**Folding quadcopter frame for surveillance**

**Who needs it and why**
- An operator flies its own surveillance drones from a vehicle and repairs them itself. It fits its own motors, controllers, battery and camera.
- It needs a bare frame that packs small and goes back into service quickly after a hard landing.

**Flight and landing**
- Take-off mass 6 kg, of which 5.1 kg is the operator's equipment.
- Propellers of 13 to 15 inches, with 29.4 N of thrust at each motor. The motor should rise no more than 3 mm at full thrust.
- Landings at 3 g, with some sideways drag.
- Dry weather, hot sun, up to 45 °C.

**Packing and repair**
- Folded, without propellers and battery, it fits a case 500 x 500 x 350 mm.
- Folding leaves no loose parts and needs at most one hand key. Each arm stays where it is put, with a 0.27 kg motor fitted.
- Arms and legs can be replaced with hand tools.

**Must fit**
- Motors: M3 holes on a 19 mm circle or a 25 mm square. Three 3 mm leads run inside each arm.
- Battery: 22.2 V, 2.5 kg, 100 x 150 mm, two 20 mm straps at 50 N each, XT90 connector; 36 A in hover, 90 A for half a minute.
- Speed controllers: XT60. Flight controller: M3 on a 30.5 mm square, 5 V at 2 A.
- Camera with gimbal: 1.5 kg, 110 mm wide, 200 mm tall, M3 holes 45 x 30 mm.
- GPS antenna, 25 mm across, beside the battery.

**Volume, cost and maker**
- 120 frames a year, at a middle price.
- The maker is a small plastics and light-machining shop. Its router takes neither carbon nor glass laminate, and any mould must pay for itself within three years.

**Design reasoning**

## What the frame must carry

- **Thrust:** 29.4 N at each motor is twice its share of 6 kg.
- **Landing:** 6 kg x 9.81 x 3 / 2 legs = 88 N a leg. I add 0.3 of that, 26 N, as sideways drag.
- **Straps:** two straps at 50 N pull each side of the battery mount up with 100 N.
- **Mass:** 6 kg less 5.1 kg leaves 0.9 kg for the frame.

## Getting a 15-inch quadcopter into a 500 mm case

I set 820 mm between opposite motors. A 15-inch disc then ends 410 - 190.5 = 219.5 mm from the centre, clear of the plates, which end at 163.5 mm. At 700 mm the disc would overlap them. Neighbouring rotors are 580 mm apart, so their tips stay 199 mm apart.

| Choice | Result at the brief's limits | Verdict |
|---|---|---|
| Fixed arms | About 650 mm square | Too big for the case |
| Arms that unplug | Four loose arms | Breaks the brief |
| Arms that fold down | 253 mm to the motor and 26 mm beyond, hung from 267 mm: they end 12 mm below the skids, so the folded frame cannot stand on its legs | Rejected |
| Arms that fold toward each other in pairs | Two 253 mm arms on one side, with pivots 193 mm apart | They collide |
| All arms fold clockwise | One arm along each side, about 444 mm square | Chosen |
| Body of one 3 mm plate | 29.4 N x 271 mm = 8 N m on a lobe 54 mm wide: 99 MPa, twice what phenolic bears lastingly | Fails |
| Body of two 1.5 mm plates, 52.5 mm apart | 8 N m / 52.5 mm = 152 N in each | Chosen |
| Aluminium arm tubes | As stiff as carbon, but 20 g more each | Too heavy |

Folding one way also makes all four corners identical, so the operator stocks one set of spares.

Each arm rises 4 degrees. With level arms, the tip of a folded mount would have its underside at 276 mm, while the neighbour's tube reaches 279.5 mm. The rise and the mount's sloping underside let it pass above. The fold stops at 124 degrees, with an estimated gap of 3 mm, still to be tested.

## The hinge is a door with a lock

Full thrust bends the hinge with 29.4 N x 253 mm = 7.4 N m. A hollow block between the plates doubles as their spacer. The arm socket's flange closes flat against it, with the pivot on one side and a thumb screw on the other.

Thrust presses the flange's top edge against the block and pulls its lower edge away. If the lock screw took all of this, it would need 7.4 N m / 24 mm = 310 N. Tightened to 0.4 N m with a 3 mm key, an M4 screw gives about 0.4 / (0.2 x 0.004) = 500 N. The nylon it clamps creeps, so what remains of this after a hot day must be measured. An E-clip keeps the undone screw in the socket, and two barbs keep its nut in the block.

## Holding a half-folded arm

With the frame on its side, motor and arm turn the hinge with about 0.8 N m. A stack of disc springs pushes an aluminium bush upward with 560 N, and its head squeezes the arm's knuckle between two phenolic plates. Even if the pressure stays under the 8 mm head, friction gives 2 x 560 N x 3.3 mm x 0.3 = 1.1 N m. The pivot's nut takes up wear.

The pivot bolt passes 63.3 mm of plates, springs and nut, so it is 65 mm long. The twelve block bolts are the same item, and stand 7 mm out of their nuts.

## Arms and leads

The arm is a 25 x 23 mm carbon tube. At the sleeve it sees 29.4 N x 218 mm x 12.5 / 5,438 mm4 = 15 MPa and bends 0.27 mm. Screws pinch it at both ends and dog-point screws key it; nothing is bonded.

A 20 mm lead way runs through block, socket and tube. An XT60 plug passes it. A cable tie in the socket holds the leads, so folding draws their slack from the bay. The motor holes have metal sleeves, so the motor screws do not clamp nylon.

## Legs

Each leg is a 16 x 14 mm carbon strut leaning out 16 degrees. A landing with drag bends it at the socket's mouth with 88 N x 56 mm + 26 N x 196 mm = 10 N m, or 10,000 / 166 mm3 = 60 MPa. A nylon brace inside the bay ties the leg's four screws to the top plate, so both plates share the moment and the thin body wall is spared.

The skids are 8 x 6 mm carbon tube. A whole leg's load on one cap gives 88 N x 102 mm / 34.4 mm3 = 261 MPa, against a handbook 550.

## Pieces at 120 frames a year

Moulds for block, socket and motor mount would cost an estimated 125 dollars a frame over three years and save about 40. Powder printing needs no mould and makes the hollow shapes directly.

| Pieces | Material | Process and what it asks |
|---|---|---|
| Top, bottom and controller plates | Phenolic laminate, 1.5 mm | Routed; flat outlines |
| Friction plates | Phenolic laminate | Routed; it spares the nylon knuckle |
| Centre body | ABS | Filament printed upside down; sloped bosses and tapered windows |
| Blocks, sockets, mounts and covers, braces, tees, rails, nose, antenna disc | PA12 | Powder printed; pivot bores reamed |
| Pivot bush, lock screw | Aluminium 7075-T6 | Turned; the screw is anodised |
| Antenna post | Aluminium 6061-T6 | Turned, anodised |
| Skid caps | EPDM rubber | Pressed in a simple mould; whether 1,440 caps in three years repay it is still to be worked out |
| Power board | FR4 | Four layers of 3 oz copper; made by a board house, as FR4 is glass laminate |

Phenolic is what this shop can rout. It is about five times softer than carbon sheet.

**Bought:** carbon tubes cut to length and drilled, M3 screws and locknuts, brass inserts, disc springs, standoffs and the XT90 plug.

## Power in the bay

Two 10 AWG leads join the rear plug to the power board, whose four XT60 sockets open over windows in the bottom plate. A fused converter brings the battery's 22.2 V down to 5 V for the flight controller on the plate above. The motor outputs have no fuse; pulling the battery plug cuts everything.

## Assembly and repair

1. Standoffs, braces and leg sockets go on the bottom plate, then the board with its plug.
2. The centre body comes down over the plug. Controller plate, blocks and nose follow.
3. The top plate goes on with its rails and antenna post.
4. Each arm, clamped up on a jig, goes into its fork from outside. The legs come last.

To change an arm, unplug its leads, undo the lock and take off the pivot's nut, springs, bolt and bush.

## Check against the brief

- **Frame mass, 0.9 kg: missed.** Arms 332 g, blocks 170, plates 165, legs 146, body and nose 58, the rest 109: about 980 g. That leaves 5.02 kg for equipment at 6 kg take-off, but battery, camera and motors alone weigh 2.5 + 1.5 + 4 x 0.27 = 5.08 kg. Before release the frame must lose 80 g, and whatever a stiffer hinge and battery support add. Even then only 20 g is left for propellers, controllers and GPS, so the buyer must be asked for a full weight list.
- **Motor rise, 3 mm: missed.** I estimate 5 mm, mostly in the nylon hinge. Block and arm socket must be made stiffer before release, to bring the rise down to 3 mm; this adds mass. The model has neither change yet: it still shows the 980 g frame, with the block and socket that give the 5 mm rise.
- **Strength at full thrust: to be tested.** Block and socket reach an estimated 18 MPa, against 48.
- **Propellers: met**, 56 mm clear of the plates in plan.
- **3 g landing: to be tested.** The skid tee is the leg's weakest piece; the corners beside its ears may yield slightly. They need a fillet, which the model lacks.
- **Case: met**, 444 x 444 x 314 mm for the frame; the motor faces lie at 303 mm, which leaves room for motors up to 45 mm tall.
- **No loose parts, one key: met.** E-clips hold the four lock screws, and one 3 mm key turns them.
- **Arm stays put: to be tested**, 1.1 N m against 0.8.
- **Hand-tool repair: met** for arms and legs, which hexagon keys and a 5.5 mm spanner release; only the antenna disc is glued.
- **Motor patterns and leads inside the arms: met.** The mount has both sets of M3 holes, and three 3 mm leads, 6.5 mm across together, pass the 20 mm way.
- **Battery: size met**, with 120 mm between the rails. Strap load to be tested: a soft pack may bend the top plate 5.5 mm. That calls for a stiffer plate or a rigid tray under the pack, neither drawn yet.
- **Current: 36 A in hover met** by the plug, rated 45 A steady. 90 A is its whole peak rating, with no margin, so half a minute at 90 A is to be tested, as are board heating and the 5 V supply.
- **Controller connections: met**, with four XT60 sockets and M3 holes on a 30.5 mm square.
- **Camera: room met**, 130 mm between the leg sockets and 240 mm of height. The bottom plate has its M3 holes, 45 x 30 mm. Its load at 3 g is to be tested.
- **Antenna: met**, on a 30 mm disc.
- **Sun and 45 °C: to be tested.** ABS is chosen over PLA, which softens near 60 °C. The vents and windows suit dry weather only.
- **Price: not costed.** Printing, machining and bought parts must be priced before release.

design.py (build123d, millimetres) builds the pieces and their assembly, and ends with product, the parts list, where each made piece names the folder of its shop programs. Its other words: bodies: what moves as one, the first standing still; joins: how the copies of a body hold; joints: a tree, each at 0 in the pose drawn; after: joints that move first; holds_by: the pair that keeps a setting, or hand, or load; stops: copies that meet at the end of a range; couples: gears, screws, belts and cables; cables: drawn only; order: each copy with the way it comes from, and how far; show: about six seconds of the product at work; part_of: the larger machine; carries: the load of its use; yearly: how many are made in a year; spec: the ratings, loads, sizes and flows of such a product; turn: leaves its place by turning; drives: what moves each axis; tools: tool points with their payload. Part 1 of 2:

FILE: design.py
"""Folding quadcopter frame, sold without motors, propellers or battery.

Its two battery straps and two hexagon keys are packed loose, and are left out.
"""

from math import atan2, copysign, cos, degrees, pi, radians, sin, sqrt, tan

from build123d import *


# ---------------------------------------------------------------- main sizes
WHEELBASE = 820
GEAR_H = 240                        # floor to the underside of the bottom plate
PLATE_T = 1.5
BAY_H = 51                          # between the plates
DIHEDRAL = 4                        # each arm rises outward
ARM_ANGLES = (45, 135, 225, 315)    # the nose points to -y
FOLD = 124                          # clockwise from above; up to here an arm clears its neighbours wherever they stand
Z_BAY = GEAR_H + PLATE_T
Z_MID = Z_BAY + BAY_H / 2
Z_ROOF = Z_BAY + BAY_H
Z_TOP = Z_ROOF + PLATE_T

# ---------------------------------------------------------------- fasteners and plays
M3_CLOSE, M3_CLEAR, M4_CLEAR = 3.2, 3.4, 4.5   # ISO 273, fine and medium
M3_HEAD_ROOM, M3_WASHER_T, M3_WASHER_ROOM = 6.2, 0.5, 7.4
M3_NUT_AF, M3_NUT_H = 5.5, 4        # ISO 10511
M4_NUT_AF, M4_NUT_H = 7, 3.2        # ISO 4032
NUT_PLAY, NUT_GRIP = 0.2, 0.08      # a nut in its trap, and across its flats in a slot
M3_INSERT_D = 4                     # heat-set brass inserts
INSERT_HOLE = 5.6                   # depth for an insert 4 long
PLAY = 0.3                          # between printed faces that pass each other
LEAD_IN = 0.5

# ---------------------------------------------------------------- the pinch clamp at each end of an arm tube and at the top of a strut
CLAMP_PLAY = 0.2                    # a tube in its clamp, before the screws are drawn up
CLAMP_GAP = 1.6                     # the slit of a clamp, likewise
PINCH_AT, PINCH_OFF = 5, 3          # the screw, from the mouth and from the tube
PINCH_R, PINCH_SLIT_L = 4.5, 18     # its lug and its slit
PINCH_W, TRAP_DEPTH = 14, 2.5       # between washer and nut
KEY_L, KEY_DOG_D, KEY_DOG_L = 4, 2, 1   # ISO 4028 M3 x 5: its dog keys the tube and ends flush with the bore
KEY_HOLE_D = 2.5                    # through clamp and tube; the screw forms its thread in the nylon, which locks it
SOCKET_RELIEF, MOUNT_RELIEF = (12.5, 28.5, 2), (4, 22, 1.5)   # from, to and depth: the tube bears on a land at each end of its seat

# ---------------------------------------------------------------- hinge block (x = 0 is the hinge face, z = 0 the middle of the bay)
HINGE_R = 157                       # centre of the frame to the hinge face
BLOCK_L, BLOCK_HALF, BLOCK_CORNER_R = 36, 26.5, 3
BLOCK_WALL, BLOCK_FACE_T = 1.2, 1.4
PIVOT = (0, -20.5)
BLOCK_BOLTS = ((-30, -22), (-30, 22), (-5, 22))
POST_R = 3                          # round each bolt
BLOCK_PEGS, PEG_H, PEG_PAD_D, PEG_PAD_H = ((-33, -12), (-3, 10)), 1.3, 5, 2   # locate it on the bottom plate
KNUCKLE_R = 6
KNUCKLE_ROOM = KNUCKLE_R + 0.5
FORK_H = 38                         # between the lugs
LUG_ROOT, LUG_ROOT_H = (15, 9), 10  # behind each lug, round the tail of its friction plate
SHELF, CHORD = (10, 2.5), (5, 5)     # under thrust the flange pushes on a shelf at the top, and the lower lug pulls on a chord
RECESS_X, RECESS_DEPTH, RIB_W = -27, 1.5, 2
RIBBED_RECESS_L, PLAIN_RECESS_L = 18, 24
MOUTH_D, MOUTH_R = 25, 1            # takes the socket's spigot and the motor leads, over round edges
BLOCK_WINDOW = (34, 44)

# ---------------------------------------------------------------- pivot and fold brake, all
# The pivot's nut drives the bush up through disc springs, and the bush's head squeezes the knuckle between two plates that cannot turn:
BUSH_D, BUSH_HEAD_D, BUSH_PLAY, BUSH_PROUD, BUSH_SHORT = 5, 8, 0.06, 1, 2
BUSH_HOLE_D = 8.1                   # in the bottom plate
BRAKE_T, BRAKE_BORE, BRAKE_TAIL, BRAKE_TAIL_R, BRAKE_LIFT = PLATE_T, 5.1, (12, 5), 1.6, 0.4
DISC_SPRING_D, DISC_STACK_H = 8, 4.3   # 8 x 3.2 x 0.5, four nested pairs in series, 4.8 high when free
KNUCKLE_TOP = FORK_H / 2 - BRAKE_T
KNUCKLE_BOTTOM = BRAKE_LIFT - KNUCKLE_TOP
BUSH_SEAT = KNUCKLE_BOTTOM - BRAKE_T
BUSH_L, BUSH_HEAD_L = BAY_H / 2 - BUSH_SHORT - BUSH_SEAT, BUSH_SEAT + BAY_H / 2 + PLATE_T + BUSH_PROUD
STOP_REACH, STOP_T = 9, 2.5         # the knuckle's ledge, which lies on the block's side when the arm is folded

# ---------------------------------------------------------------- arm lock
LOCK_Y, LOCK_BOSS_D, LOCK_BOSS_L, EAR_L = 29, 13, 12, 9
LOCK_D, LOCK_PITCH, LOCK_TURNS = 4, 0.7, 7   # M4
LOCK_L, LOCK_THREAD_L, LOCK_DOG_D, LOCK_DOG_L = 20.5, 7.5, 3, 1.5   # the dog point finds the nut
LOCK_GUIDE_D = 4.2                  # in the ear, which keeps the undone screw level
LOCK_NUT_AT = 6                     # the nut lies this deep behind the hinge face, and draws the boss against the ear
NUT_BARB, NUT_BARB_W, NUT_BARB_RAMP = 0.4, 1.4, 2   # under each flat of the nut: how far it reaches in, its width and its lead-in
LOCK_WASHER_T = 0.5                 # DIN 137, pressed flat by the thumb screw, which it locks
LOCK_SEAT = EAR_L + LOCK_WASHER_T
KNOB_D, KNOB_H, NECK_D, NECK_H = 11, 6, 8, 1.5
KNOB_KEY, KNOB_KEY_DEPTH, KNOB_PILOT_D, KNOB_PILOT_DEPTH = 3, 3, 3.1, 4   # for the kit's 3 mm hexagon key
CLIP_GROOVE_D, CLIP_GROOVE_W, CLIP_ROOM_D = 3.2, 0.65, 8   # DIN 6799
CLIP_AT = 11                        # head to groove
CLIP_RECESS, CLIP_CONE = 2.4, 1.2
LOCK_TRAVEL = LOCK_TURNS * LOCK_PITCH
CLIP_ROOM_L = LOCK_SEAT - CLIP_AT + LOCK_TRAVEL

# ---------------------------------------------------------------- arm socket and tube
TUBE_D, TUBE_WALL, TUBE_L = 25, 1, 225
FLANGE_T, FLANGE_CORNER_R = KNUCKLE_R, 3
FLANGE_SKIN, FLANGE_POCKET_Y = 2, -8
SLEEVE_D, SLEEVE_L, SLEEVE_BLEND = 33, 31, 3.5
SLEEVE_RIB_W, SLEEVE_RIB_H, SLEEVE_RIB_R = 3, 1, 6   # along its top, sweeping up to the flange
SPIGOT_H, SPIGOT_PLAY = 2, 0.4
WIRE_WAY_D = 20                     # passes an XT60 plug
TIE_BAR_R, TIE_WAY = 2, (1.6, 2.8)  # a cable tie round this bar holds the leads to the arm, so that their slack goes back into the bay
SOCKET_KEY_AT = 21.5

# ---------------------------------------------------------------- motor mount (origin in the middle of the motor face)
MOUNT_TIP, MOUNT_HEEL, MOUNT_W, MOUNT_H = 26, -36, 48, 34
DECK_T, DECK_SKIN, TIP_R = 4, 1.6, 4
NOTCH_MOUTH, NOTCH_ROOT, NOTCH_DEPTH = 16, 9, 4
TUBE_DROP = 18.5                    # motor face to tube axis
COLLAR_D, COLLAR_END = 31, -67
TONGUE_W, TONGUE_END, SPINE_W = 30, -46, 3
MOUNT_WALL, HEEL_WALL = 1.2, 1.6
GUSSET_X, GUSSET_SET_BACK = -25.5, 2
COVER_TIP, COVER_TIP_Z, COVER_RIM, COVER_LIP = 21.5, -9.5, 4, 3
COVER_FLOOR, COVER_PAD_T = 1, 2
LEAD_WINDOW, LEAD_WINDOW_Y = (11, 4), 8.5   # under the notch, for three motor leads of 3 mm
HEEL_SCREWS, HEEL_BOSS_Z = ((-30, -19.5), (-30, 19.5)), COVER_RIM - MOUNT_H
TIP_SCREW, TIP_BOSS_Z = (14, 0), -6
MOUNT_SEAT = -26                    # the tube ends inside the wedge, in a band clamp that hangs on a saddle under the deck
BAND_WALL, BAND_GAP, BAND_SADDLE, BAND_ROOM = 2, 0.8, (14, 7), 27   # the gap frees it from the heel, and the cover leaves it room
MOUNT_KEY_X, MOUNT_KEY_BOSS_D = -42, 7   # under the collar
MOTOR_PCD, MOTOR_SQUARE, MOTOR_RELIEF_D = 19, 25, 8.5   # M3 outrunner patterns: 19 mm circle and 25 mm square
LIMITER_D, LIMITER_HEAD_D, LIMITER_HEAD_T = 5, 7, 0.8   # a metal sleeve in each motor hole takes the screw's whole clamp
DECK_RIB_W = 8.5                    # a cross under the deck, through the motor holes
ROOT_R = HINGE_R + FLANGE_T
MOTOR_AT = (WHEELBASE / 2 - ROOT_R + TUBE_DROP * sin(radians(DIHEDRAL))) / cos(radians(DIHEDRAL))
TUBE_SEAT = MOTOR_AT + MOUNT_SEAT - TUBE_L
TUBE_ROOT_HOLE = SOCKET_KEY_AT - TUBE_SEAT
TUBE_TIP_HOLE = TUBE_L - MOUNT_SEAT + MOUNT_KEY_X

# ---------------------------------------------------------------- plates
PLATE_HALF, WAIST_R = 96, 25
LOBE_END, LOBE_HALF, LOBE_R = ROOT_R + 0.5, BLOCK_HALF + 0.5, 5
TAB_END, TAB_HALF, TAB_R, TAB_NOTCH_R = 108, 51, 8, 4
ROW_AT, ROW_PITCH = 89, 52          # three screws along each side
WINDOW_AT, WINDOW_L, WINDOW_W = 88, 68, 32   # lightening windows on the diagonals
SIDE_WINDOW_X, SIDE_WINDOW = 46, (52, 26)    # between the boards and each leg
CABLE_SLOT_Y, CABLE_SLOT = 60, (50, 26)
CAMERA_Y, CAMERA_HOLES, CAMERA_WAY_D = -60, (45, 30), 24   # M3 gimbal face 45 x 30
VENT_D = 40                         # under the power board
LOBE_WINDOW_AT, LOBE_WINDOW_D = HINGE_R - BLOCK_L / 2, 24   # under each block, where a finger guides the arm's leads

# ---------------------------------------------------------------- centre body and nose cover
BODY_SIZE, BODY_HALF, BODY_WALL, BODY_CORNER_R = 200, 94, 1.3, 3
BODY_CORNER = HINGE_R - BLOCK_L - 0.2
BODY_NECK = (BODY_SIZE / 2 + BODY_CORNER_R * (sqrt(2) - 1)) * sqrt(2) - BODY_CORNER
BOSS_D, BOSS_H, NOSE_BOSS_H = 7.6, 8.5, 6.5
BODY_WINDOW, BODY_BRIDGE = BLOCK_WINDOW, 10   # lead way into each block, and its narrow lower edge
VENT_SLOTS, VENT_PITCH, VENT_SLOT, VENT_Y = 4, 8, (4, 20), 34   # two groups in each side wall
NOSE_W, NOSE_FRONT, NOSE_FACE_H, NOSE_R, NOSE_EDGE_R = 128, 110, 34, 7, 1.5
NOSE_H, NOSE_BACK = BAY_H - PLAY, ROW_AT - BOSS_D / 2
NOSE_WALL, NOSE_LEAD_IN, NOSE_STOP_W = 1, 0.7, 3   # it slides in between the plates until it meets two ledges of the body

# ---------------------------------------------------------------- battery rails and antenna mount
RAIL_X, RAIL_L, RAIL_W, RAIL_H, RAIL_WALL, RAIL_R = 65, 104, 10, 12, 1, 2
RAIL_FLUTE_D = 2.4
RAIL_SCREW_Y = (-45, 0, 45)         # a screw on each side of each strap
STRAP_Y, STRAP_SLOT, STRAP_FLOOR = 22, (22, 3), 1.5   # for 20 mm webbing, which runs under a floor with round edges
ANTENNA_AT = (103, 0)
DISC_D, DISC_T, DISC_TOP = 30, 2.5, 20
DISC_HUB_D, DISC_HUB_H, DISC_CONE_H = 9, 9, 1.5
MAST_D, MAST_FOOT_D, MAST_FOOT_H = 7, 10, 3
MAST_H = DISC_TOP - DISC_T - DISC_HUB_H
MAST_SPIGOT_D, MAST_SPIGOT_H, MAST_TAP, GLUE_GAP = 5, 9, 6, 0.2

# ---------------------------------------------------------------- landing gear
LEG_X, LEG_LEAN = 81.5, 16
STRUT_D, STRUT_WALL, STRUT_L, STRUT_SEAT = 16, 1, 229, 5
SKID_D, SKID_WALL, SKID_L, SKID_PLAY = 8, 1, 272, 0.05   # the tee springs open to take it
CAP_D, CAP_L, CAP_END, CAP_R, CAP_GRIP = 18, 16, 4, 1.5, 0.6
LEG_L = (GEAR_H - CAP_D / 2) / cos(radians(LEG_LEAN))
LEG_FLANGE, LEG_FLANGE_T, LEG_FLANGE_R = (30, 38), 5, 4
LEG_SCREWS = (18, 30)               # the outer two lie in line with the side wall's screws
LEG_FLANGE_X = ROW_AT - LEG_SCREWS[0] / 2 - LEG_X
LEG_SOCKET_D, LEG_SOCKET_L, LEG_RIB_W, LEG_RIB_H = 22, 36, 2.4, 22
LEG_GUSSET_Y, LEG_GUSSET_H = 9.6, 16   # beside the inner screws
CROSS_AT, CROSS_W = 12, 20          # the cross bolt that keeps the strut from turning
BRACE_T, BRACE_BOSS, BRACE_FLOOR = 2.2, (7, 9), 3   # the trestle over each leg, and the bosses for its nuts
BRACE_BOSS_H = BRACE_FLOOR + M3_NUT_H + 2.5
TEE_COLLAR_D, TEE_H, TEE_CONE_H, TEE_BARREL_D, TEE_L = 22, 28, 7.5, 13, 60
TEE_SCREWS, TEE_EAR_R, TEE_EAR_T = ((-14.5, 11), (14.5, 11)), 4, 5

# ---------------------------------------------------------------- electrics, all
STACK_SQUARE, CONTROLLER_SQUARE = 45, 30.5   # M3 board patterns 45 and 30.5
BOARD_W, BOARD_FRONT, BOARD_REAR, BOARD_T, BOARD_R, BOARD_HOLE_D = 60, -29, 45, 1.6, 3, 3.2
BATTERY_PADS, BATTERY_HOLE_D = ((-5.5, 38), (5.5, 38)), 3.6
ESC_X, ESC_Y, ESC_PITCH, ESC_HOLE_D = 22, 9, 7.2, 2.7   # four XT60PW sockets, which open over the side windows
ESC_TAB_AT, ESC_TAB_PITCH, ESC_TAB_SLOT = 6, 13.5, (1.7, 0.6)   # their soldered tabs take the pull of unplugging
CONTROLLER_PLATE, CONTROLLER_R, CONTROLLER_WINDOW = 55, 5, (44, 20)   # the window is a cross, between the holes
STANDOFF_AF, LOWER_STANDOFF, UPPER_STANDOFF, STUD_L = 5.5, 10, 15, 6
Z_BOARD = Z_BAY + LOWER_STANDOFF
Z_CONTROLLER = Z_BOARD + BOARD_T + UPPER_STANDOFF
PLUG_Z = Z_BAY + 7
PLUG_BODY, PLUG_FLANGE, PLUG_SCREWS, PLUG_SHROUD = (22.4, 11.2, 18), (40, 13, 5), 32, 5   # XT90 panel plug, two M3 nuts in its flange
PLUG_WALL, PLUG_BOSS_X = 3, 26      # the wall that takes the push of plugging in, and its two screws into the bottom plate
PLUG_PITCH, PLUG_PIN_D, PLUG_CUP_L, PLUG_CORNER = 11, 4.5, 5, 3
LEAD_D = 5.5                        # 10 AWG silicone
LEAD_Z = Z_BOARD + BOARD_T + LEAD_D / 2

LOW = (Align.CENTER, Align.CENTER, Align.MIN)
HIGH = (Align.CENTER, Align.CENTER, Align.MAX)


def turned(x, y, angle):
    a = radians(angle)
    return x * cos(a) - y * sin(a), x * sin(a) + y * cos(a)


def grid(across, along, x=0, y=0):
    return [(x + i * across / 2, y + j * along / 2) for i in (-1, 1) for j in (-1, 1)]


def sharp_corners(face):
    """The corners of an outline at which its edges meet at an angle."""
    edges = face.outer_wire().order_edges()
    kinks = [a @ 1 for a, b in zip(edges, [*edges[1:], edges[0]]) if (a % 1).dot(b % 0) < 0.99]
    return [v for v in face.vertices() if any((p - Vector(v)).length < 0.01 for p in kinks)]


ROW = (-ROW_PITCH, 0, ROW_PITCH)
NOSE_SCREWS = [(x, -ROW_AT) for x in ROW]
BRACE_SCREWS = [(ROW_AT, 0), (-ROW_AT, 0)]
BODY_BOSSES = [(a, y) for a in (0, 90, 180) for y in ROW if y or a == 90]   # the middle screw of each side goes into a leg's brace
BODY_SCREWS_TOP = [turned(ROW_AT, y, a) for a, y in BODY_BOSSES]
FLOOR_BOSSES = [(a, side * y) for a, y in ((0, ROW_PITCH), (90, PLUG_BOSS_X), (180, ROW_PITCH)) for side in (-1, 1)]   # each wall is a shear web between the plates
BODY_SCREWS_BOTTOM = [turned(ROW_AT, y, a) for a, y in FLOOR_BOSSES]
CORNER_BOLTS, CORNER_PEGS = ([(HINGE_R + x, y) for x, y in places] for places in (BLOCK_BOLTS, BLOCK_PEGS))
CORNER_PIVOT = (HINGE_R + PIVOT[0], PIVOT[1])
LOBE_BOLTS, LOBE_PEGS, LOBE_PIVOTS = ([turned(x, y, a) for a in ARM_ANGLES for x, y in places] for places in (CORNER_BOLTS, CORNER_PEGS, [CORNER_PIVOT]))
RAIL_SCREWS = [(x, y) for x in (-RAIL_X, RAIL_X) for y in RAIL_SCREW_Y]
STACK_SCREWS = grid(STACK_SQUARE, STACK_SQUARE)
LEG_HOLES = grid(*LEG_SCREWS, x=LEG_X + LEG_FLANGE_X)
LEG_BOLTS = [turned(x, y, a) for a in (0, 180) for x, y in LEG_HOLES]
TOP_PLATE_HOLES = [*NOSE_SCREWS, *BODY_SCREWS_TOP, *BRACE_SCREWS, *RAIL_SCREWS, ANTENNA_AT]
BOTTOM_PLATE_HOLES = [*NOSE_SCREWS, *BODY_SCREWS_BOTTOM, *STACK_SCREWS, *LEG_BOLTS, *grid(*CAMERA_HOLES, y=CAMERA_Y)]
MOTOR_HOLES = [*(turned(MOTOR_PCD / 2, 0, a) for a in (45, 135, 225, 315)), *grid(MOTOR_SQUARE, MOTOR_SQUARE)]
CONTROLLER_HOLES = [*STACK_SCREWS, *grid(CONTROLLER_SQUARE, CONTROLLER_SQUARE)]
ESC_SOCKETS = [(i * ESC_X, j * ESC_Y) for i, j in ((1, 1), (-1, 1), (-1, -1), (1, -1))]
ESC_PADS = [(x, y + side * ESC_PITCH / 2) for x, y in ESC_SOCKETS for side in (-1, 1)]


# ================================================================ features that several pieces share
def nut_slot(across, height, reach):
    """Room for a nut that stands on z = 0 and is pressed in sideways, from +x."""
    with BuildPart() as slot:
        with BuildSketch():
            RegularPolygon((across - NUT_GRIP) / 2, 6, major_radius=False)
            Rectangle(reach, across - NUT_GRIP, align=(Align.MIN, Align.CENTER))
        extrude(amount=height + NUT_PLAY)
    return slot.part


def bolt_room(width, hole_d, head_d):
    """Room for a bolt along z through so much plastic: a seat for its head at +z, and a trap for its nut at -z."""
    with BuildPart() as room:
        Cylinder(hole_d / 2, width)
        with Locations((0, 0, width / 2)):
            Cylinder(head_d / 2, PINCH_W, align=LOW)
        with BuildSketch(Plane.XY.offset(-width / 2)):
            RegularPolygon((M3_NUT_AF + NUT_PLAY) / 2, 6, major_radius=False, rotation=30)
        extrude(amount=-PINCH_W)
    return room.part


def pinch_place(tube_d):
    """The screw of a pinch clamp whose mouth lies at z = 0 and opens toward +z, with its lug toward +x."""
    return Pos(tube_d / 2 + PINCH_OFF, 0, -PINCH_AT) * Rot(-90, 0, 0)


def pinch_lug(tube_d):
    with BuildPart() as lug:
        with BuildSketch(Plane(pinch_place(tube_d)).offset(PINCH_W / 2)):
            Circle(PINCH_R)
            Rectangle(tube_d / 2 + PINCH_OFF, 2 * PINCH_R, align=(Align.MAX, Align.CENTER))
        extrude(amount=-PINCH_W - TRAP_DEPTH)
    return lug.part


def tube_seat(tube_d, depth, relief=None):
    """A parallel bore with a lead-in at z = 0."""
    r = (tube_d + CLAMP_PLAY) / 2
    with BuildPart() as seat:
        with BuildSketch(Plane.XZ):
            Polygon((0, -depth), (r, -depth), (r, -LEAD_IN), (r + LEAD_IN, 0), (0, 0), align=None)
            if relief:
                start, end, deep = relief
                Polygon((r, -end), (r + deep, deep - end), (r + deep, -start - deep), (r, -start), align=None)
        revolve(axis=Axis.Z)
    return seat.part


def clamp_room(tube_d, depth, relief=None):
    """A pinch clamp's bore, its slit, and the room for its screw."""
    seat, screw = tube_seat(tube_d, depth, relief), bolt_room(PINCH_W, M3_CLEAR, M3_WASHER_ROOM)
    with BuildPart() as room:
        add(seat)
        with BuildSketch(Plane.YZ):
            SlotOverall(2 * PINCH_SLIT_L, CLAMP_GAP, rotation=90)
        extrude(amount=tube_d / 2 + PINCH_OFF + PINCH_R + 1)
        with Locations(pinch_place(tube_d)):
            add(screw)
    return room.part


# ================================================================ body
def make_top_plate():
    with BuildPart() as plate:
        with BuildSketch() as outline:
            Rectangle(2 * RAIL_X, 2 * PLATE_HALF)
            RectangleRounded(2 * TAB_END, 2 * TAB_HALF, TAB_R)
            for angle in ARM_ANGLES[:2]:
                RectangleRounded(2 * LOBE_END, 2 * LOBE_HALF, LOBE_R, rotation=angle)
            fillet([v for v in outline.vertices() if abs(abs(v.Y) - PLATE_HALF) < 0.01 and abs(v.X) < PLATE_HALF], WAIST_R)
            fillet([v for v in outline.vertices() if abs(abs(v.Y) - TAB_HALF) < 0.01 and abs(v.X) < PLATE_HALF], TAB_NOTCH_R)
        extrude(amount=PLATE_T)
        with Locations(*LOBE_BOLTS, *LOBE_PIVOTS, *TOP_PLATE_HOLES):
            Hole(M3_CLEAR / 2)
    return plate.part


def make_bottom_plate():
    with BuildPart() as plate:
        with BuildSketch() as outline:
            Rectangle(2 * PLATE_HALF, 2 * PLATE_HALF)
            for angle in ARM_ANGLES[:2]:
                RectangleRounded(2 * LOBE_END, 2 * LOBE_HALF, LOBE_R, rotation=angle)
            fillet([v for v in outline.vertices() if abs(max(abs(v.X), abs(v.Y)) - PLATE_HALF) < 0.01], WAIST_R)
            with PolarLocations(WINDOW_AT, 4, start_angle=ARM_ANGLES[0]):
                SlotOverall(WINDOW_L, WINDOW_W, mode=Mode.SUBTRACT)
            with PolarLocations(LOBE_WINDOW_AT, 4, start_angle=ARM_ANGLES[0]):
                Circle(LOBE_WINDOW_D / 2, mode=Mode.SUBTRACT)
            with GridLocations(2 * SIDE_WINDOW_X, 0, 2, 1):
                SlotOverall(*SIDE_WINDOW, rotation=90, mode=Mode.SUBTRACT)
            with Locations((0, CABLE_SLOT_Y)):
                SlotOverall(*CABLE_SLOT, mode=Mode.SUBTRACT)
            with Locations((0, CAMERA_Y)):
                Circle(CAMERA_WAY_D / 2, mode=Mode.SUBTRACT)
            Circle(VENT_D / 2, mode=Mode.SUBTRACT)
        extrude(amount=PLATE_T)
        with Locations(*LOBE_BOLTS, *LOBE_PEGS, *BOTTOM_PLATE_HOLES):
            Hole(M3_CLEAR / 2)
        with Locations(*LOBE_PIVOTS):   # the pivot bushes pass through
            Hole(BUSH_HOLE_D / 2)
    return plate.part


def body_outline(inset):
    """Plan of the centre body: a square whose corners reach out to the hinge blocks."""
    with BuildSketch() as plan:
        Rectangle(2 * (BODY_HALF - inset), 2 * (BODY_HALF - inset))
        Rectangle(2 * (BODY_CORNER - inset), 2 * (BODY_CORNER - inset), rotation=45, mode=Mode.INTERSECT)
        for angle in ARM_ANGLES[:2]:
            Rectangle(2 * (BODY_CORNER - inset), 2 * (BODY_NECK - inset), rotation=angle)
        fillet(plan.vertices(), BODY_CORNER_R - inset)
    return plan.sketch


def wall_boss():
    """An insert boss about the z axis, from z = 0 up, tied to a wall at +x. Its back slopes at 45 degrees to print without support."""
    reach = BODY_HALF - ROW_AT - BODY_WALL / 2
    with BuildPart() as boss:
        with BuildSketch():
            Circle(BOSS_D / 2)
            Rectangle(reach, BOSS_D, align=(Align.MIN, Align.CENTER))
        extrude(amount=BOSS_H + reach + BOSS_D / 2)
        with BuildSketch(Plane.XZ):
            Polygon((-BOSS_D / 2, 0), (reach, 0), (reach, BOSS_H + reach), (-BOSS_D / 2, BOSS_H - BOSS_D / 2), align=None)
        extrude(amount=BOSS_D, both=True, mode=Mode.INTERSECT)
    return boss.part


def make_centre_body():
    boss, outer, inner = wall_boss(), body_outline(0), body_outline(BODY_WALL)
    width, height = BODY_WINDOW
    with BuildPart() as body:
        with BuildSketch():
            add(outer)
            add(inner, mode=Mode.SUBTRACT)
            with Locations((0, -BODY_HALF)):   # the nose cover closes the front
                Rectangle(NOSE_W + 2 * PLAY, 2 * BOSS_D, mode=Mode.SUBTRACT)
            # A cheek on each side guides the nose onto its ledge
            cheek, ledge = NOSE_W / 2 + PLAY, NOSE_W / 2 - NOSE_STOP_W
            guide = [(cheek, -BODY_HALF - BODY_WALL), (cheek + BODY_WALL, -BODY_HALF - 2 * BODY_WALL), (cheek + BODY_WALL, BODY_WALL - NOSE_BACK),
                     (ledge, BODY_WALL - NOSE_BACK), (ledge, -NOSE_BACK), (cheek, -NOSE_BACK)]
            Polygon(*guide, align=None)
            Polygon(*[(-x, y) for x, y in reversed(guide)], align=None)
        extrude(amount=BAY_H)
        with Locations(*[Location((*turned(ROW_AT, y, a), BAY_H), (0, 0, a)) * Rot(180, 0, 0) for a, y in BODY_BOSSES]):
            add(boss)
        with Locations(*[Location(turned(ROW_AT, y, a), a) for a, y in FLOOR_BOSSES]):
            add(boss)
        # The rear wall is thicker round the plug, from boss to boss
        with BuildSketch(Plane.YZ):
            inside, pad_h = BODY_HALF - PLUG_WALL, 2 * (PLUG_Z - Z_BAY)
            Polygon((inside, 0), (BODY_HALF, 0), (BODY_HALF, pad_h + PLUG_WALL), (inside, pad_h), align=None)
        extrude(amount=PLUG_BOSS_X, both=True)
        with Locations(*[(x, y, BAY_H) for x, y in BODY_SCREWS_TOP]):
            Cylinder(M3_INSERT_D / 2, INSERT_HOLE, align=HIGH, mode=Mode.SUBTRACT)
        with Locations(*BODY_SCREWS_BOTTOM):
            Cylinder(M3_INSERT_D / 2, INSERT_HOLE, align=LOW, mode=Mode.SUBTRACT)
        # Lead ways into the hinge blocks, tapered below to print upside down without support
        for angle in ARM_ANGLES:
            with BuildSketch(Plane((*turned(BODY_CORNER, 0, angle), BAY_H / 2), (*turned(0, 1, angle), 0), (*turned(1, 0, angle), 0))) as window:
                half = [(BODY_BRIDGE / 2, -height / 2), (width / 2, (width - BODY_BRIDGE - height) / 2), (width / 2, height / 2)]
                Polygon(*half, *[(-x, y) for x, y in reversed(half)], align=None)
                fillet(window.vertices(), BODY_CORNER_R)
            extrude(amount=2 * BODY_WALL, both=True, mode=Mode.SUBTRACT)
        # Cooling slots in both side walls
        with BuildSketch(Plane.YZ):
            with Locations((-VENT_Y, BAY_H / 2), (VENT_Y, BAY_H / 2)), GridLocations(VENT_PITCH, 0, VENT_SLOTS, 1):
                SlotOverall(VENT_SLOT[1], VENT_SLOT[0], rotation=90)
        extrude(amount=BODY_SIZE, both=True, mode=Mode.SUBTRACT)
        # XT90 panel cut-out in the rear wall, closed below by the bottom plate
        with BuildSketch(Plane((0, BODY_HALF, PLUG_Z - Z_BAY), (1, 0, 0), (0, -1, 0))) as cut_out:
            with Locations((0, PLUG_BODY[1] / 2 + PLAY)):
                Rectangle(PLUG_BODY[0] + 2 * PLAY, BAY_H, align=(Align.CENTER, Align.MAX))
            chamfer(cut_out.vertices(), PLUG_CORNER)
            with GridLocations(PLUG_SCREWS, 0, 2, 1):
                Circle(M3_CLEAR / 2)
        extrude(amount=PLUG_WALL, mode=Mode.SUBTRACT)
    return body.part


def nose_form(inset):
    """The nose, centred on z = 0: a bar with sloping top and underside and round front corners."""
    back, slope = NOSE_BACK - inset, (NOSE_H - NOSE_FACE_H) / 2 / (NOSE_FRONT - PLATE_HALF)
    drop = inset * sqrt(1 + slope ** 2)
    side = [(-back, NOSE_H / 2 - inset), (-PLATE_HALF + (drop - inset) / slope, NOSE_H / 2 - inset), (-NOSE_FRONT + inset, NOSE_FACE_H / 2 + inset * slope - drop)]
    with BuildPart() as form:
        with BuildSketch(Plane.YZ) as profile:
            Polygon(*side, *[(y, -z) for y, z in reversed(side)], align=None)
            if not inset:
                fillet(profile.vertices().group_by(Axis.X)[0], NOSE_EDGE_R)
                chamfer(profile.vertices().group_by(Axis.X)[-1], NOSE_LEAD_IN)
        extrude(amount=NOSE_W, both=True)
        with BuildSketch() as plan:
            with Locations((0, -back)):
                Rectangle(NOSE_W - 2 * inset, NOSE_FRONT - inset - back, align=(Align.CENTER, Align.MAX))
            fillet(plan.vertices().group_by(Axis.Y)[0], NOSE_R - inset)
        extrude(amount=BAY_H, both=True, mode=Mode.INTERSECT)
    return form.part


def make_nose_cover():
    outer, room = nose_form(0), nose_form(NOSE_WALL)
    with BuildPart() as nose:
        # Insert bosses, each on a buttress that runs forward to the sloping wall
        for way in (1, -1):
            with BuildSketch(Plane.XY.offset(way * NOSE_H / 2)):
                with Locations(*NOSE_SCREWS):
                    Rectangle(BOSS_D, NOSE_FRONT)
            extrude(amount=-way * NOSE_BOSS_H)
        add(room, mode=Mode.INTERSECT)
        bosses = nose.part
        add(outer)
        add(room.cut(bosses), mode=Mode.SUBTRACT)
        add(outer, mode=Mode.INTERSECT)
        for z, align in ((NOSE_H / 2, HIGH), (-NOSE_H / 2, LOW)):
            with Locations(*[(x, y, z) for x, y in NOSE_SCREWS]):
                Cylinder(M3_INSERT_D / 2, INSERT_HOLE, align=align, mode=Mode.SUBTRACT)
    return nose.part


def make_battery_rail():
    with BuildPart() as rail:
        with BuildSketch():
            RectangleRounded(RAIL_W, RAIL_L, RAIL_R)
            with GridLocations(0, RAIL_L, 1, 2):
                Circle(RAIL_FLUTE_D / 2, mode=Mode.SUBTRACT)
        extrude(amount=RAIL_H)
        with BuildSketch():   # hollow underneath, between its screws
            with GridLocations(0, RAIL_SCREW_Y[-1], 1, 2):
                RectangleRounded(RAIL_W - 2 * RAIL_WALL, RAIL_SCREW_Y[-1] - BOSS_D, RAIL_R)
        extrude(amount=RAIL_H - RAIL_WALL, mode=Mode.SUBTRACT)
        # Over each strap a floor closes the channel to a box
        width, height = STRAP_SLOT
        with Locations((0, 0, height)), GridLocations(0, 2 * STRAP_Y, 1, 2):
            Box(RAIL_W, width + 2 * STRAP_FLOOR, STRAP_FLOOR, align=LOW)
        for y in (-STRAP_Y, STRAP_Y):
            with BuildSketch(Plane.XZ.offset(y)):
                Rectangle(2 * RAIL_W, height + STRAP_FLOOR, align=(Align.CENTER, Align.MIN))
                with Locations((0, height)):
                    RectangleRounded(RAIL_W, RAIL_H, STRAP_FLOOR, align=(Align.CENTER, Align.MIN), mode=Mode.SUBTRACT)
            extrude(amount=width / 2, both=True, mode=Mode.SUBTRACT)
        with Locations(*[(0, y) for y in RAIL_SCREW_Y]):
            Cylinder(M3_INSERT_D / 2, INSERT_HOLE, align=LOW, mode=Mode.SUBTRACT)
    return rail.part


def make_antenna_post():
    with BuildPart() as post:
        with BuildSketch(Plane.XZ):
            Polygon((0, 0), (MAST_FOOT_D / 2, 0), (MAST_FOOT_D / 2, MAST_FOOT_H), (MAST_D / 2, MAST_FOOT_H + (MAST_FOOT_D - MAST_D) / 2),
                    (MAST_D / 2, MAST_H), (MAST_SPIGOT_D / 2, MAST_H), (MAST_SPIGOT_D / 2, MAST_H + MAST_SPIGOT_H), (0, MAST_H + MAST_SPIGOT_H), align=None)
        revolve(axis=Axis.Z)
        chamfer(post.edges().sort_by(Axis.Z)[-1], LEAD_IN)
        Cylinder(3 / 2, MAST_TAP, align=LOW, mode=Mode.SUBTRACT)   # M3
        Cylinder(2.5 / 2, MAST_TAP + 1, align=LOW, mode=Mode.SUBTRACT)
    return post.part


def make_antenna_disc():
    with BuildPart() as disc:
        Cylinder(DISC_HUB_D / 2, DISC_HUB_H, align=LOW)
        with Locations((0, 0, DISC_HUB_H)):
            Cylinder(DISC_D / 2, DISC_T, align=LOW)
            Cone(DISC_HUB_D / 2, DISC_D / 2, DISC_CONE_H, align=HIGH)
        Cylinder(MAST_SPIGOT_D / 2 + GLUE_GAP, MAST_SPIGOT_H + 0.5, align=LOW, mode=Mode.SUBTRACT)
    return disc.part


# ================================================================ folding set
def block_room():
    """The hollow of a hinge block, open to both plates"""
    with BuildPart() as room:
        with BuildSketch() as plan:
            with Locations((-BLOCK_FACE_T, 0)):
                Rectangle(BLOCK_L - BLOCK_FACE_T - BLOCK_WALL, 2 * (BLOCK_HALF - RECESS_DEPTH - BLOCK_WALL), align=(Align.MAX, Align.CENTER))
            for x, y in BLOCK_BOLTS:   # a post in each corner but the pivot's
                with Locations((x + copysign(POST_R, x + BLOCK_L / 2), y + copysign(POST_R, y))):
                    RectangleRounded(4 * POST_R, 4 * POST_R, POST_R, mode=Mode.SUBTRACT)
            with Locations((KNUCKLE_ROOM, PIVOT[1] - KNUCKLE_ROOM)):   # the wall round the knuckle
                RectangleRounded(2 * (2 * KNUCKLE_ROOM + BLOCK_WALL), 2 * (2 * KNUCKLE_ROOM + BLOCK_WALL), KNUCKLE_ROOM + BLOCK_WALL, mode=Mode.SUBTRACT)
            fillet(sharp_corners(plan.face()), MOUTH_R)
        extrude(amount=BAY_H / 2, both=True)
        for way in (1, -1):
            with BuildSketch(Plane.XY.offset(way * BAY_H / 2)):
                with Locations((0, PIVOT[1] - LUG_ROOT[1] / 2)):
                    RectangleRounded(2 * LUG_ROOT[0], 2 * LUG_ROOT[1], BLOCK_CORNER_R)
            extrude(amount=-way * LUG_ROOT_H, mode=Mode.SUBTRACT)
        with Locations((0, 0, BAY_H / 2)):
            Box(SHELF[0], 2 * BLOCK_HALF, SHELF[1], align=(Align.MAX, Align.CENTER, Align.MAX), mode=Mode.SUBTRACT)
        with Locations((0, -BLOCK_HALF + RECESS_DEPTH, -BAY_H / 2)):
            Box(BLOCK_L, *CHORD, align=(Align.MAX, Align.MIN, Align.MIN), mode=Mode.SUBTRACT)
    return room.part


LOCK_NUT = Location(Plane((-LOCK_NUT_AT, LOCK_Y, 0), (0, 0, -1), (-1, 0, 0)))


def make_hinge_block():
    room, slot = block_room(), nut_slot(M4_NUT_AF, M4_NUT_H, LOCK_BOSS_D)
    with BuildPart() as block:
        with BuildSketch() as plan:
            Rectangle(BLOCK_L, 2 * BLOCK_HALF, align=(Align.MAX, Align.CENTER))
            fillet(plan.vertices().group_by(Axis.X)[0], BLOCK_CORNER_R)
            with Locations(PIVOT):
                Circle(KNUCKLE_R)
        extrude(amount=BAY_H / 2, both=True)
        add(room, mode=Mode.SUBTRACT)
        # Lead way
        with Locations(Plane.YZ):
            Hole(MOUTH_D / 2, BLOCK_FACE_T)
        fillet([e for e in block.edges().filter_by(GeomType.CIRCLE) if abs(e.radius - MOUTH_D / 2) < 0.01 and e.arc_center.X > -0.01], MOUTH_R)
        with BuildSketch(Plane.YZ.offset(-BLOCK_L)):
            RectangleRounded(*BLOCK_WINDOW, 6)
        extrude(amount=BLOCK_WALL, mode=Mode.SUBTRACT)
        # Fork for the socket's knuckle, and slots for the tails of the friction plates
        with BuildSketch():
            with Locations(PIVOT):
                Circle(KNUCKLE_ROOM)
                Rectangle(2 * KNUCKLE_ROOM, 2 * KNUCKLE_R, align=(Align.CENTER, Align.MAX))
        extrude(amount=FORK_H / 2, both=True, mode=Mode.SUBTRACT)
        for low, high in ((KNUCKLE_TOP - NUT_PLAY, FORK_H / 2), (-FORK_H / 2, KNUCKLE_BOTTOM + PLAY)):
            with Locations((*PIVOT, low)):
                Box(BRAKE_TAIL[0] + NUT_PLAY, BRAKE_TAIL[1] + NUT_PLAY, high - low, align=(Align.MAX, Align.CENTER, Align.MIN), mode=Mode.SUBTRACT)
        # Side recesses, the hinge side with crossed ribs
        with BuildSketch(Plane.XZ.offset(BLOCK_HALF)):
            with Locations((RECESS_X + RIBBED_RECESS_L / 2, 0)):
                Rectangle(RIBBED_RECESS_L, FORK_H)
                for way in (1, -1):
                    Rectangle(BAY_H, RIB_W, rotation=way * degrees(atan2(FORK_H, RIBBED_RECESS_L)), mode=Mode.SUBTRACT)
        extrude(amount=-RECESS_DEPTH, mode=Mode.SUBTRACT)
        with Locations((RECESS_X, BLOCK_HALF, 0)):
            Box(PLAIN_RECESS_L, 2 * RECESS_DEPTH, FORK_H, align=(Align.MIN, Align.CENTER, Align.CENTER), mode=Mode.SUBTRACT)
        # Lock boss: round outside, on a square foot
        foot = LOCK_Y - BLOCK_HALF + RECESS_DEPTH
        with BuildSketch(Plane.YZ):
            with Locations((LOCK_Y, 0)):
                Circle(LOCK_BOSS_D / 2)
                Rectangle(foot, LOCK_BOSS_D, align=(Align.MAX, Align.CENTER))
        extrude(amount=-LOCK_BOSS_L)
        # A funnel leads the screw to its nut, which is pressed in from below
        with BuildSketch(Plane.XY):
            with Locations((0, LOCK_Y)):
                Polygon((0, 0), (0, CLIP_ROOM_D / 2), (-CLIP_RECESS, CLIP_ROOM_D / 2), (-CLIP_RECESS - CLIP_CONE, M4_CLEAR / 2),
                        (-LOCK_BOSS_L, M4_CLEAR / 2), (-LOCK_BOSS_L, 0), align=None)
        revolve(axis=Axis((0, LOCK_Y, 0), (1, 0, 0)), mode=Mode.SUBTRACT)
        with Locations(LOCK_NUT):
            add(slot, mode=Mode.SUBTRACT)
        # The nut is pressed past two crush barbs, which spring back under it and keep it in when the screw is out
        with BuildSketch(Plane(LOCK_NUT).offset(M4_NUT_H / 2)):
            flat, slope = M4_NUT_AF / 2, tan(radians(30))
            root, crest = flat * slope + NUT_PLAY, (flat + NUT_BARB) * slope + NUT_PLAY
            Polygon((root, flat), (crest, flat - NUT_BARB), (crest + NUT_BARB_RAMP, flat), align=None)
            mirror(about=Plane.XZ)
        extrude(amount=NUT_BARB_W / 2, both=True)
        # Bolt holes and pivot
        with Locations(*BLOCK_BOLTS):
            Hole(M3_CLEAR / 2)
        with Locations((*PIVOT, -BAY_H / 2)):
            Cylinder(BUSH_D / 2, BAY_H, align=LOW, mode=Mode.SUBTRACT)
            Cylinder(BUSH_HEAD_D / 2, (BAY_H - FORK_H) / 2, align=LOW, mode=Mode.SUBTRACT)
        with Locations((*PIVOT, FORK_H / 2)):
            Cone(BUSH_D / 2 + PLAY, BUSH_D / 2, PLAY, align=LOW, mode=Mode.SUBTRACT)
        # Pegs
        with Locations(*[(x, y, -BAY_H / 2) for x, y in BLOCK_PEGS]):
            Cylinder(PEG_PAD_D / 2, PEG_PAD_H, align=LOW)
            Cylinder(M3_CLOSE / 2, PEG_H, align=HIGH)
        chamfer(block.edges().group_by(Axis.Z)[0], PLAY)
    return block.part


def make_friction_plate():
    with BuildPart() as plate:
        with BuildSketch() as outline:
            Circle(KNUCKLE_R)
            Rectangle(*BRAKE_TAIL, align=(Align.MAX, Align.CENTER))
            fillet([v for v in outline.vertices() if -KNUCKLE_R < v.X < 0], BRAKE_TAIL_R)
            chamfer(outline.vertices().group_by(Axis.X)[0], LEAD_IN)
        extrude(amount=BRAKE_T)
        Hole(BRAKE_BORE / 2)
    return plate.part


TUBE_AXIS = Plane((FLANGE_T, 0, 0), (0, 1, 0), (cos(radians(DIHEDRAL)), 0, sin(radians(DIHEDRAL))))   # its y is up
SOCKET_MOUTH = Location(TUBE_AXIS.offset(SLEEVE_L)) * Rot(0, 0, -90)
SOCKET_KEYS = [Location(TUBE_AXIS.offset(SOCKET_KEY_AT)) * Rot(0, side * 90, 0) * Pos(0, 0, TUBE_D / 2) for side in (1, -1)]


def make_arm_socket():
    lug, seat, half_h = pinch_lug(TUBE_D), clamp_room(TUBE_D, SLEEVE_L - TUBE_SEAT, SOCKET_RELIEF), BAY_H / 2 - PLAY
    with BuildPart() as socket:
        with BuildSketch() as flange:
            with Locations(PIVOT):
                Rectangle(FLANGE_T, BLOCK_HALF - PIVOT[1], align=(Align.MIN, Align.MIN))
            fillet(flange.vertices().group_by(Axis.X)[-1].sort_by(Axis.Y)[-1], FLANGE_CORNER_R)
        extrude(amount=half_h, both=True)
        with Locations(TUBE_AXIS.offset(-FLANGE_T / 2)):
            Cylinder(SLEEVE_D / 2, SLEEVE_L + FLANGE_T / 2, align=LOW)
        fillet([e for e in socket.edges() if e.is_closed and abs(e.center().X - FLANGE_T) < 0.01], SLEEVE_BLEND)
        # Rib along the top of the sleeve
        with BuildSketch(Plane(TUBE_AXIS.origin, TUBE_AXIS.z_dir, (0, -1, 0))) as rib:
            top, root = SLEEVE_D / 2 + SLEEVE_RIB_H, FLANGE_SKIN
            Polygon((0, 0), (SLEEVE_L, 0), (SLEEVE_L, top), (root, top), (root, top + SLEEVE_RIB_R + 0.5), (0, top + SLEEVE_RIB_R + 0.5), align=None)
            fillet([v for v in rib.vertices() if abs(v.X - root) + abs(v.Y - top) < 0.01], SLEEVE_RIB_R)
        extrude(amount=SLEEVE_RIB_W / 2, both=True)
        # Knuckle, with the ledge that ends the fold; above and below it lie the block's lugs
        with BuildSketch(Plane.XY.offset(KNUCKLE_BOTTOM)):
            back = PLAY - KNUCKLE_ROOM
            folded = [(back, 0), (back, -KNUCKLE_R), (-STOP_REACH, -KNUCKLE_R), (-STOP_REACH, -KNUCKLE_R - STOP_T)]
            with Locations(PIVOT):
                Circle(KNUCKLE_R)
                Polygon((0, 0), *[turned(x, y, FOLD) for x, y in folded], (FLANGE_T, STOP_REACH), align=None)
        extrude(amount=KNUCKLE_TOP - KNUCKLE_BOTTOM)
        for z, align in ((KNUCKLE_TOP, LOW), (KNUCKLE_BOTTOM, HIGH)):
            with Locations((*PIVOT, z)):
                Box(2 * KNUCKLE_ROOM, 2 * KNUCKLE_ROOM, half_h, align=align, mode=Mode.SUBTRACT)
        # Spigot, which enters the block's mouth
        with Locations(Plane.YZ):
            Cone(MOUTH_D / 2 - SPIGOT_PLAY - LEAD_IN, MOUTH_D / 2 - SPIGOT_PLAY, SPIGOT_H, align=HIGH)
        # Ear of the lock, in which the screw's clip rides
        with Locations(Plane.YZ), Locations((LOCK_Y, 0)):
            Cylinder(LOCK_BOSS_D / 2, EAR_L, align=LOW)
            Cylinder(CLIP_ROOM_D / 2, CLIP_ROOM_L, align=LOW, mode=Mode.SUBTRACT)
            Hole(LOCK_GUIDE_D / 2)
        # Pocket in the lower half of the stop face; the upper half takes the thrust, and is solid
        with BuildSketch(Plane.YZ) as pockets:
            with Locations((FLANGE_POCKET_Y, FLANGE_SKIN - half_h)):
                Rectangle(BLOCK_HALF - FLANGE_CORNER_R - FLANGE_POCKET_Y, half_h - FLANGE_SKIN - LOCK_BOSS_D / 2, align=(Align.MIN, Align.MIN))
            Circle(SLEEVE_D / 2 + 1, mode=Mode.SUBTRACT)
            fillet(pockets.vertices(), 1)
        extrude(amount=FLANGE_T - FLANGE_SKIN, mode=Mode.SUBTRACT)
        # Tube clamp and its two key screws
        with Locations(SOCKET_MOUTH):
            add(lug)
            add(seat, mode=Mode.SUBTRACT)
        with Locations(*SOCKET_KEYS):
            Cylinder(KEY_HOLE_D / 2, 2 * KEY_L + 1, mode=Mode.SUBTRACT)
        # Lead way, with a round edge and the tunnel for a cable tie
        with Locations(Plane.YZ.offset(-SPIGOT_H)):
            Cylinder(WIRE_WAY_D / 2, SPIGOT_H + FLANGE_T, align=LOW, mode=Mode.SUBTRACT)
        fillet([e for e in socket.edges().filter_by(GeomType.CIRCLE) if abs(e.radius - WIRE_WAY_D / 2) < 0.01 and e.arc_center.X < 0], MOUTH_R)
        with BuildSketch(Plane.YZ):
            with Locations((-WIRE_WAY_D / 2, 0)):
                Circle(TIE_BAR_R + TIE_WAY[0])
                Circle(TIE_BAR_R, mode=Mode.SUBTRACT)
        extrude(amount=TIE_WAY[1], mode=Mode.SUBTRACT)
        with Locations(Plane((*PIVOT, KNUCKLE_BOTTOM), z_dir=(0, 0, -1))):
            CounterSinkHole(BUSH_D / 2, BUSH_D / 2 + PLAY, FORK_H, 90)
    return socket.part

def make_pivot_bush():
    """z = 0 is the shoulder that presses the lower friction plate."""
    with BuildPart() as bush:
        Cylinder((BUSH_D - BUSH_PLAY) / 2, BUSH_L, align=LOW)
        Cylinder((BUSH_HEAD_D - BUSH_PLAY) / 2, BUSH_HEAD_L, align=HIGH)
        chamfer([e for e in bush.edges().filter_by(GeomType.CIRCLE) if e.arc_center.Z or e.radius > BUSH_D / 2], PLAY)
        Hole(M3_CLOSE / 2)
    return bush.part


def make_lock_screw():
    with BuildPart() as screw:
        Cylinder(NECK_D / 2, NECK_H, align=LOW)
        with Locations((0, 0, NECK_H)):
            Cylinder(KNOB_D / 2, KNOB_H, align=LOW)   # knurled
        chamfer([e for e in screw.edges().filter_by(GeomType.CIRCLE) if e.radius > NECK_D / 2 + 1], LEAD_IN)
        with BuildSketch(Plane.XZ):
            dog, shank = LOCK_DOG_D / 2, LOCK_D / 2
            Polygon((0, 0), (0, -LOCK_L), (dog - LEAD_IN, -LOCK_L), (dog, LEAD_IN - LOCK_L), (dog, LOCK_DOG_L - shank + dog - LOCK_L), (shank, LOCK_DOG_L - LOCK_L), (shank, 0), align=None)
        revolve(axis=Axis.Z)
        with BuildSketch(Plane.XY.offset(-CLIP_AT)):
            Circle(LOCK_D)
            Circle(CLIP_GROOVE_D / 2, mode=Mode.SUBTRACT)
        extrude(amount=-CLIP_GROOVE_W, mode=Mode.SUBTRACT)
        with BuildSketch(Plane.XY.offset(NECK_H + KNOB_H)):
            RegularPolygon(KNOB_KEY / 2, 6, major_radius=False)
        extrude(amount=-KNOB_KEY_DEPTH, mode=Mode.SUBTRACT)
        with Locations((0, 0, NECK_H + KNOB_H)):
            Hole(KNOB_PILOT_D / 2, KNOB_PILOT_DEPTH)
    return screw.part


# ================================================================ arm
def make_arm_tube():
    with BuildPart() as tube:
        with BuildSketch(Plane.YZ):
            Circle(TUBE_D / 2)
            Circle(TUBE_D / 2 - TUBE_WALL, mode=Mode.SUBTRACT)
        extrude(amount=TUBE_L)
        with Locations((TUBE_ROOT_HOLE, 0, 0)):
            Cylinder(KEY_HOLE_D / 2, 2 * TUBE_D, rotation=(90, 0, 0), mode=Mode.SUBTRACT)
        with Locations((TUBE_TIP_HOLE, 0, 0)):
            Cylinder(KEY_HOLE_D / 2, TUBE_D, align=HIGH, mode=Mode.SUBTRACT)
    return tube.part


def cover_slope(x, above=0):
    """Height of the mount's sloping underside at x, or of a line that lies so far above it."""
    return -MOUNT_H + (x - GUSSET_X) * (MOUNT_H + COVER_TIP_Z) / (COVER_TIP - GUSSET_X) + above


LIP_X, HEEL_INSIDE, GUSSET_Y = COVER_TIP - COVER_LIP, MOUNT_HEEL + HEEL_WALL, MOUNT_W / 2 - GUSSET_SET_BACK
MOUNT_AXIS = Plane((MOUNT_HEEL, 0, -TUBE_DROP), (0, -1, 0), (-1, 0, 0))   # its y is up
BAND_X, BAND_W = HEEL_INSIDE + BAND_GAP + PINCH_R, 2 * PINCH_R
BAND = Plane((BAND_X, 0, -TUBE_DROP), (0, 0, -1), (1, 0, 0))   # its x is down
BAND_MOUTH = Location(BAND.offset(PINCH_AT))
MOUNT_KEY = Pos(MOUNT_KEY_X, 0, -TUBE_DROP - TUBE_D / 2) * Rot(180, 0, 0)


def make_motor_mount():
    collar_l = MOUNT_HEEL - COLLAR_END
    lug, seat, screw = pinch_lug(TUBE_D), tube_seat(TUBE_D, MOUNT_SEAT - COLLAR_END, MOUNT_RELIEF), bolt_room(PINCH_W, M3_CLEAR, M3_WASHER_ROOM)
    with BuildPart() as mount:
        # Gussets, set back from the sides; the cover's rims lap them
        with BuildSketch():
            with Locations((MOUNT_HEEL, 0)):
                Rectangle(LIP_X - PLAY - MOUNT_HEEL, 2 * GUSSET_Y, align=(Align.MIN, Align.CENTER))
        extrude(amount=HEEL_BOSS_Z)
        split(bisect_by=Plane((0, 0, cover_slope(0, COVER_FLOOR + PLAY)), z_dir=(cover_slope(0) - cover_slope(1), 0, 1)))
        # Deck and heel
        with BuildSketch() as deck:
            with Locations((MOUNT_HEEL, 0)):
                Rectangle(MOUNT_TIP - MOUNT_HEEL, MOUNT_W, align=(Align.MIN, Align.CENTER))
            fillet(deck.vertices().group_by(Axis.X)[-1], TIP_R)
            with Locations((MOUNT_TIP, 0)):
                Polygon((0, NOTCH_MOUTH / 2), (-NOTCH_DEPTH, NOTCH_ROOT / 2), (-NOTCH_DEPTH, -NOTCH_ROOT / 2), (0, -NOTCH_MOUTH / 2), align=None, mode=Mode.SUBTRACT)
        extrude(amount=-DECK_T)
        for end, depth in ((GUSSET_X, -HEEL_BOSS_Z), (HEEL_INSIDE, MOUNT_H)):
            with Locations((MOUNT_HEEL, 0, 0)):
                Box(end - MOUNT_HEEL, MOUNT_W, depth, align=(Align.MIN, Align.CENTER, Align.MAX))
        # Hollow, open below, round the bosses for the cover's screws
        with BuildSketch(Plane.XY.offset(-MOUNT_H)) as hollow:
            with Locations((HEEL_INSIDE, 0)):
                Rectangle(LIP_X - HEEL_INSIDE, 2 * (GUSSET_Y - MOUNT_WALL), align=(Align.MIN, Align.CENTER))
            for x, y in HEEL_SCREWS:
                with Locations((x - BOSS_D / 2, y + copysign(BOSS_D / 2, y))):
                    RectangleRounded(2 * BOSS_D, 2 * BOSS_D, BOSS_D / 2, mode=Mode.SUBTRACT)
        extrude(amount=MOUNT_H - DECK_T, mode=Mode.SUBTRACT)
        with Locations((HEEL_INSIDE, 0, -DECK_T)):
            for end, half in ((GUSSET_X, GUSSET_Y), (GUSSET_X - MOUNT_WALL, MOUNT_W / 2)):
                Box(end - HEEL_INSIDE, 2 * (half - MOUNT_WALL), -HEEL_BOSS_Z - INSERT_HOLE - DECK_T, align=(Align.MIN, Align.CENTER, Align.MAX), mode=Mode.SUBTRACT)
        with BuildSketch(Plane.XY.offset(-DECK_T)):
            add(hollow.sketch_local)
            for angle in (45, -45):
                Rectangle(2 * MOUNT_W, DECK_RIB_W, rotation=angle, mode=Mode.SUBTRACT)
        extrude(amount=DECK_T - DECK_SKIN, mode=Mode.SUBTRACT)
        with Locations(TIP_SCREW):
            Cylinder(BOSS_D / 2, -TIP_BOSS_Z, align=HIGH)
        # Collar, and the tongue and spine that tie it to the deck
        with BuildSketch(MOUNT_AXIS):
            Circle(COLLAR_D / 2)
            Rectangle(SPINE_W, TUBE_DROP, align=(Align.CENTER, Align.MIN))
        extrude(amount=collar_l)
        with BuildSketch(MOUNT_AXIS):
            Rectangle(TONGUE_W, TUBE_DROP, align=(Align.CENTER, Align.MIN))
        extrude(amount=MOUNT_HEEL - TONGUE_END)
        with BuildSketch(MOUNT_AXIS.offset(MOUNT_HEEL - TONGUE_END - MOUNT_WALL)):   # hollow from the inside
            Rectangle(TONGUE_W - 2 * MOUNT_WALL, TUBE_DROP - DECK_SKIN, align=(Align.CENTER, Align.MIN))
            Circle(COLLAR_D / 2, mode=Mode.SUBTRACT)
            Rectangle(SPINE_W, 2 * TUBE_DROP, mode=Mode.SUBTRACT)
        extrude(amount=TONGUE_END + MOUNT_WALL - HEEL_INSIDE, mode=Mode.SUBTRACT)
        # Band clamp, which draws the tube up against the top of its seat
        with Locations(BAND):
            Cylinder((TUBE_D + CLAMP_PLAY) / 2 + BAND_WALL, BAND_W)
        with Locations((HEEL_INSIDE, 0, 0)):
            Box(BAND_GAP + BAND_W, *BAND_SADDLE, align=(Align.MIN, Align.CENTER, Align.MAX))
        with Locations(BAND_MOUTH):
            add(lug)
        with Locations(BAND_MOUTH * pinch_place(TUBE_D)):
            add(screw, mode=Mode.SUBTRACT)
        with Locations(BAND):
            Box(TUBE_D, CLAMP_GAP, BAND_W + BAND_GAP, align=(Align.MIN, Align.CENTER, Align.CENTER), mode=Mode.SUBTRACT)
        # Key screw, tube seat and lead way
        with Locations(MOUNT_KEY):
            Cylinder(MOUNT_KEY_BOSS_D / 2, KEY_L, align=LOW)
            Cylinder(KEY_HOLE_D / 2, 2 * KEY_L, mode=Mode.SUBTRACT)
        with Locations(MOUNT_AXIS.offset(collar_l)):
            add(seat, mode=Mode.SUBTRACT)
        with Locations(BAND.offset(BAND_W / 2)):
            CounterSinkHole(WIRE_WAY_D / 2, WIRE_WAY_D / 2 + LEAD_IN, BAND_W, 90)
        # Insert holes; those at the heel run through
        with Locations((*TIP_SCREW, TIP_BOSS_Z)):
            Cylinder(M3_INSERT_D / 2, -TIP_BOSS_Z - 1.2, align=LOW, mode=Mode.SUBTRACT)
        with Locations(*HEEL_SCREWS):
            Hole(M3_INSERT_D / 2)
        # Motor face
        Hole(MOTOR_RELIEF_D / 2)
        with Locations(*MOTOR_HOLES):
            Hole(LIMITER_D / 2)
    return mount.part


def make_mount_cover():
    with BuildPart() as cover:
        with BuildSketch(Plane.XZ):
            Polygon((HEEL_INSIDE, -MOUNT_H), (GUSSET_X, -MOUNT_H), (COVER_TIP, COVER_TIP_Z), (COVER_TIP, -DECK_T), (LIP_X, -DECK_T),
                    (LIP_X, cover_slope(LIP_X, COVER_RIM)), (GUSSET_X, HEEL_BOSS_Z), (HEEL_INSIDE, HEEL_BOSS_Z), align=None)
        extrude(amount=MOUNT_W / 2 - PLAY, both=True)
        # Hollow between the rims, and open round the band clamp
        with BuildSketch(Plane.XZ):
            Polygon((GUSSET_X, cover_slope(GUSSET_X, COVER_FLOOR)), (LIP_X, cover_slope(LIP_X, COVER_FLOOR)), (LIP_X, 0), (GUSSET_X, 0), align=None)
        extrude(amount=GUSSET_Y + 0.1, both=True, mode=Mode.SUBTRACT)
        with Locations((HEEL_INSIDE, 0, -MOUNT_H)):
            Box(2 * BAND_GAP + BAND_W, BAND_ROOM, COVER_RIM, align=(Align.MIN, Align.CENTER, Align.MIN), mode=Mode.SUBTRACT)
        # The motor's leads come down through the notch and enter here
        with Locations((COVER_TIP, 0, -DECK_T)), GridLocations(0, 2 * LEAD_WINDOW_Y, 1, 2):
            Box(COVER_LIP, *LEAD_WINDOW, align=(Align.MAX, Align.CENTER, Align.MAX), mode=Mode.SUBTRACT)
        # Pad for the screw at the tip
        with BuildSketch(Plane.XY.offset(TIP_BOSS_Z)):
            with Locations(TIP_SCREW):
                Circle(M3_HEAD_ROOM / 2 + 1.1)
        extrude(until=Until.NEXT, dir=(0, 0, -1))
        for places, z in ((HEEL_SCREWS, HEEL_BOSS_Z), ([TIP_SCREW], TIP_BOSS_Z)):
            with Locations(*[(x, y, z - COVER_PAD_T) for x, y in places]):
                Hole(M3_CLEAR / 2)
                Cylinder(M3_HEAD_ROOM / 2 - 0.1, MOUNT_H, align=HIGH, mode=Mode.SUBTRACT)
    return cover.part


# ================================================================ landing gear
LEG_AXIS = Plane.XY.rotated((0, -LEG_LEAN, 0))
LEG_MOUTH = Location(LEG_AXIS.offset(-LEG_SOCKET_L)) * Rot(0, 180, 0)   # the lug lies on the inner side
LEG_CROSS = Location(LEG_AXIS.offset(-CROSS_AT)) * Rot(0, -90, 0)
BRACE_NUTS = [*[Pos(x, y, BRACE_FLOOR) * Rot(0, 0, 0 if x > LEG_X else 180) for x, y in LEG_HOLES], Pos(ROW_AT, 0, BAY_H - BRACE_FLOOR) * Rot(180, 0, 0)]
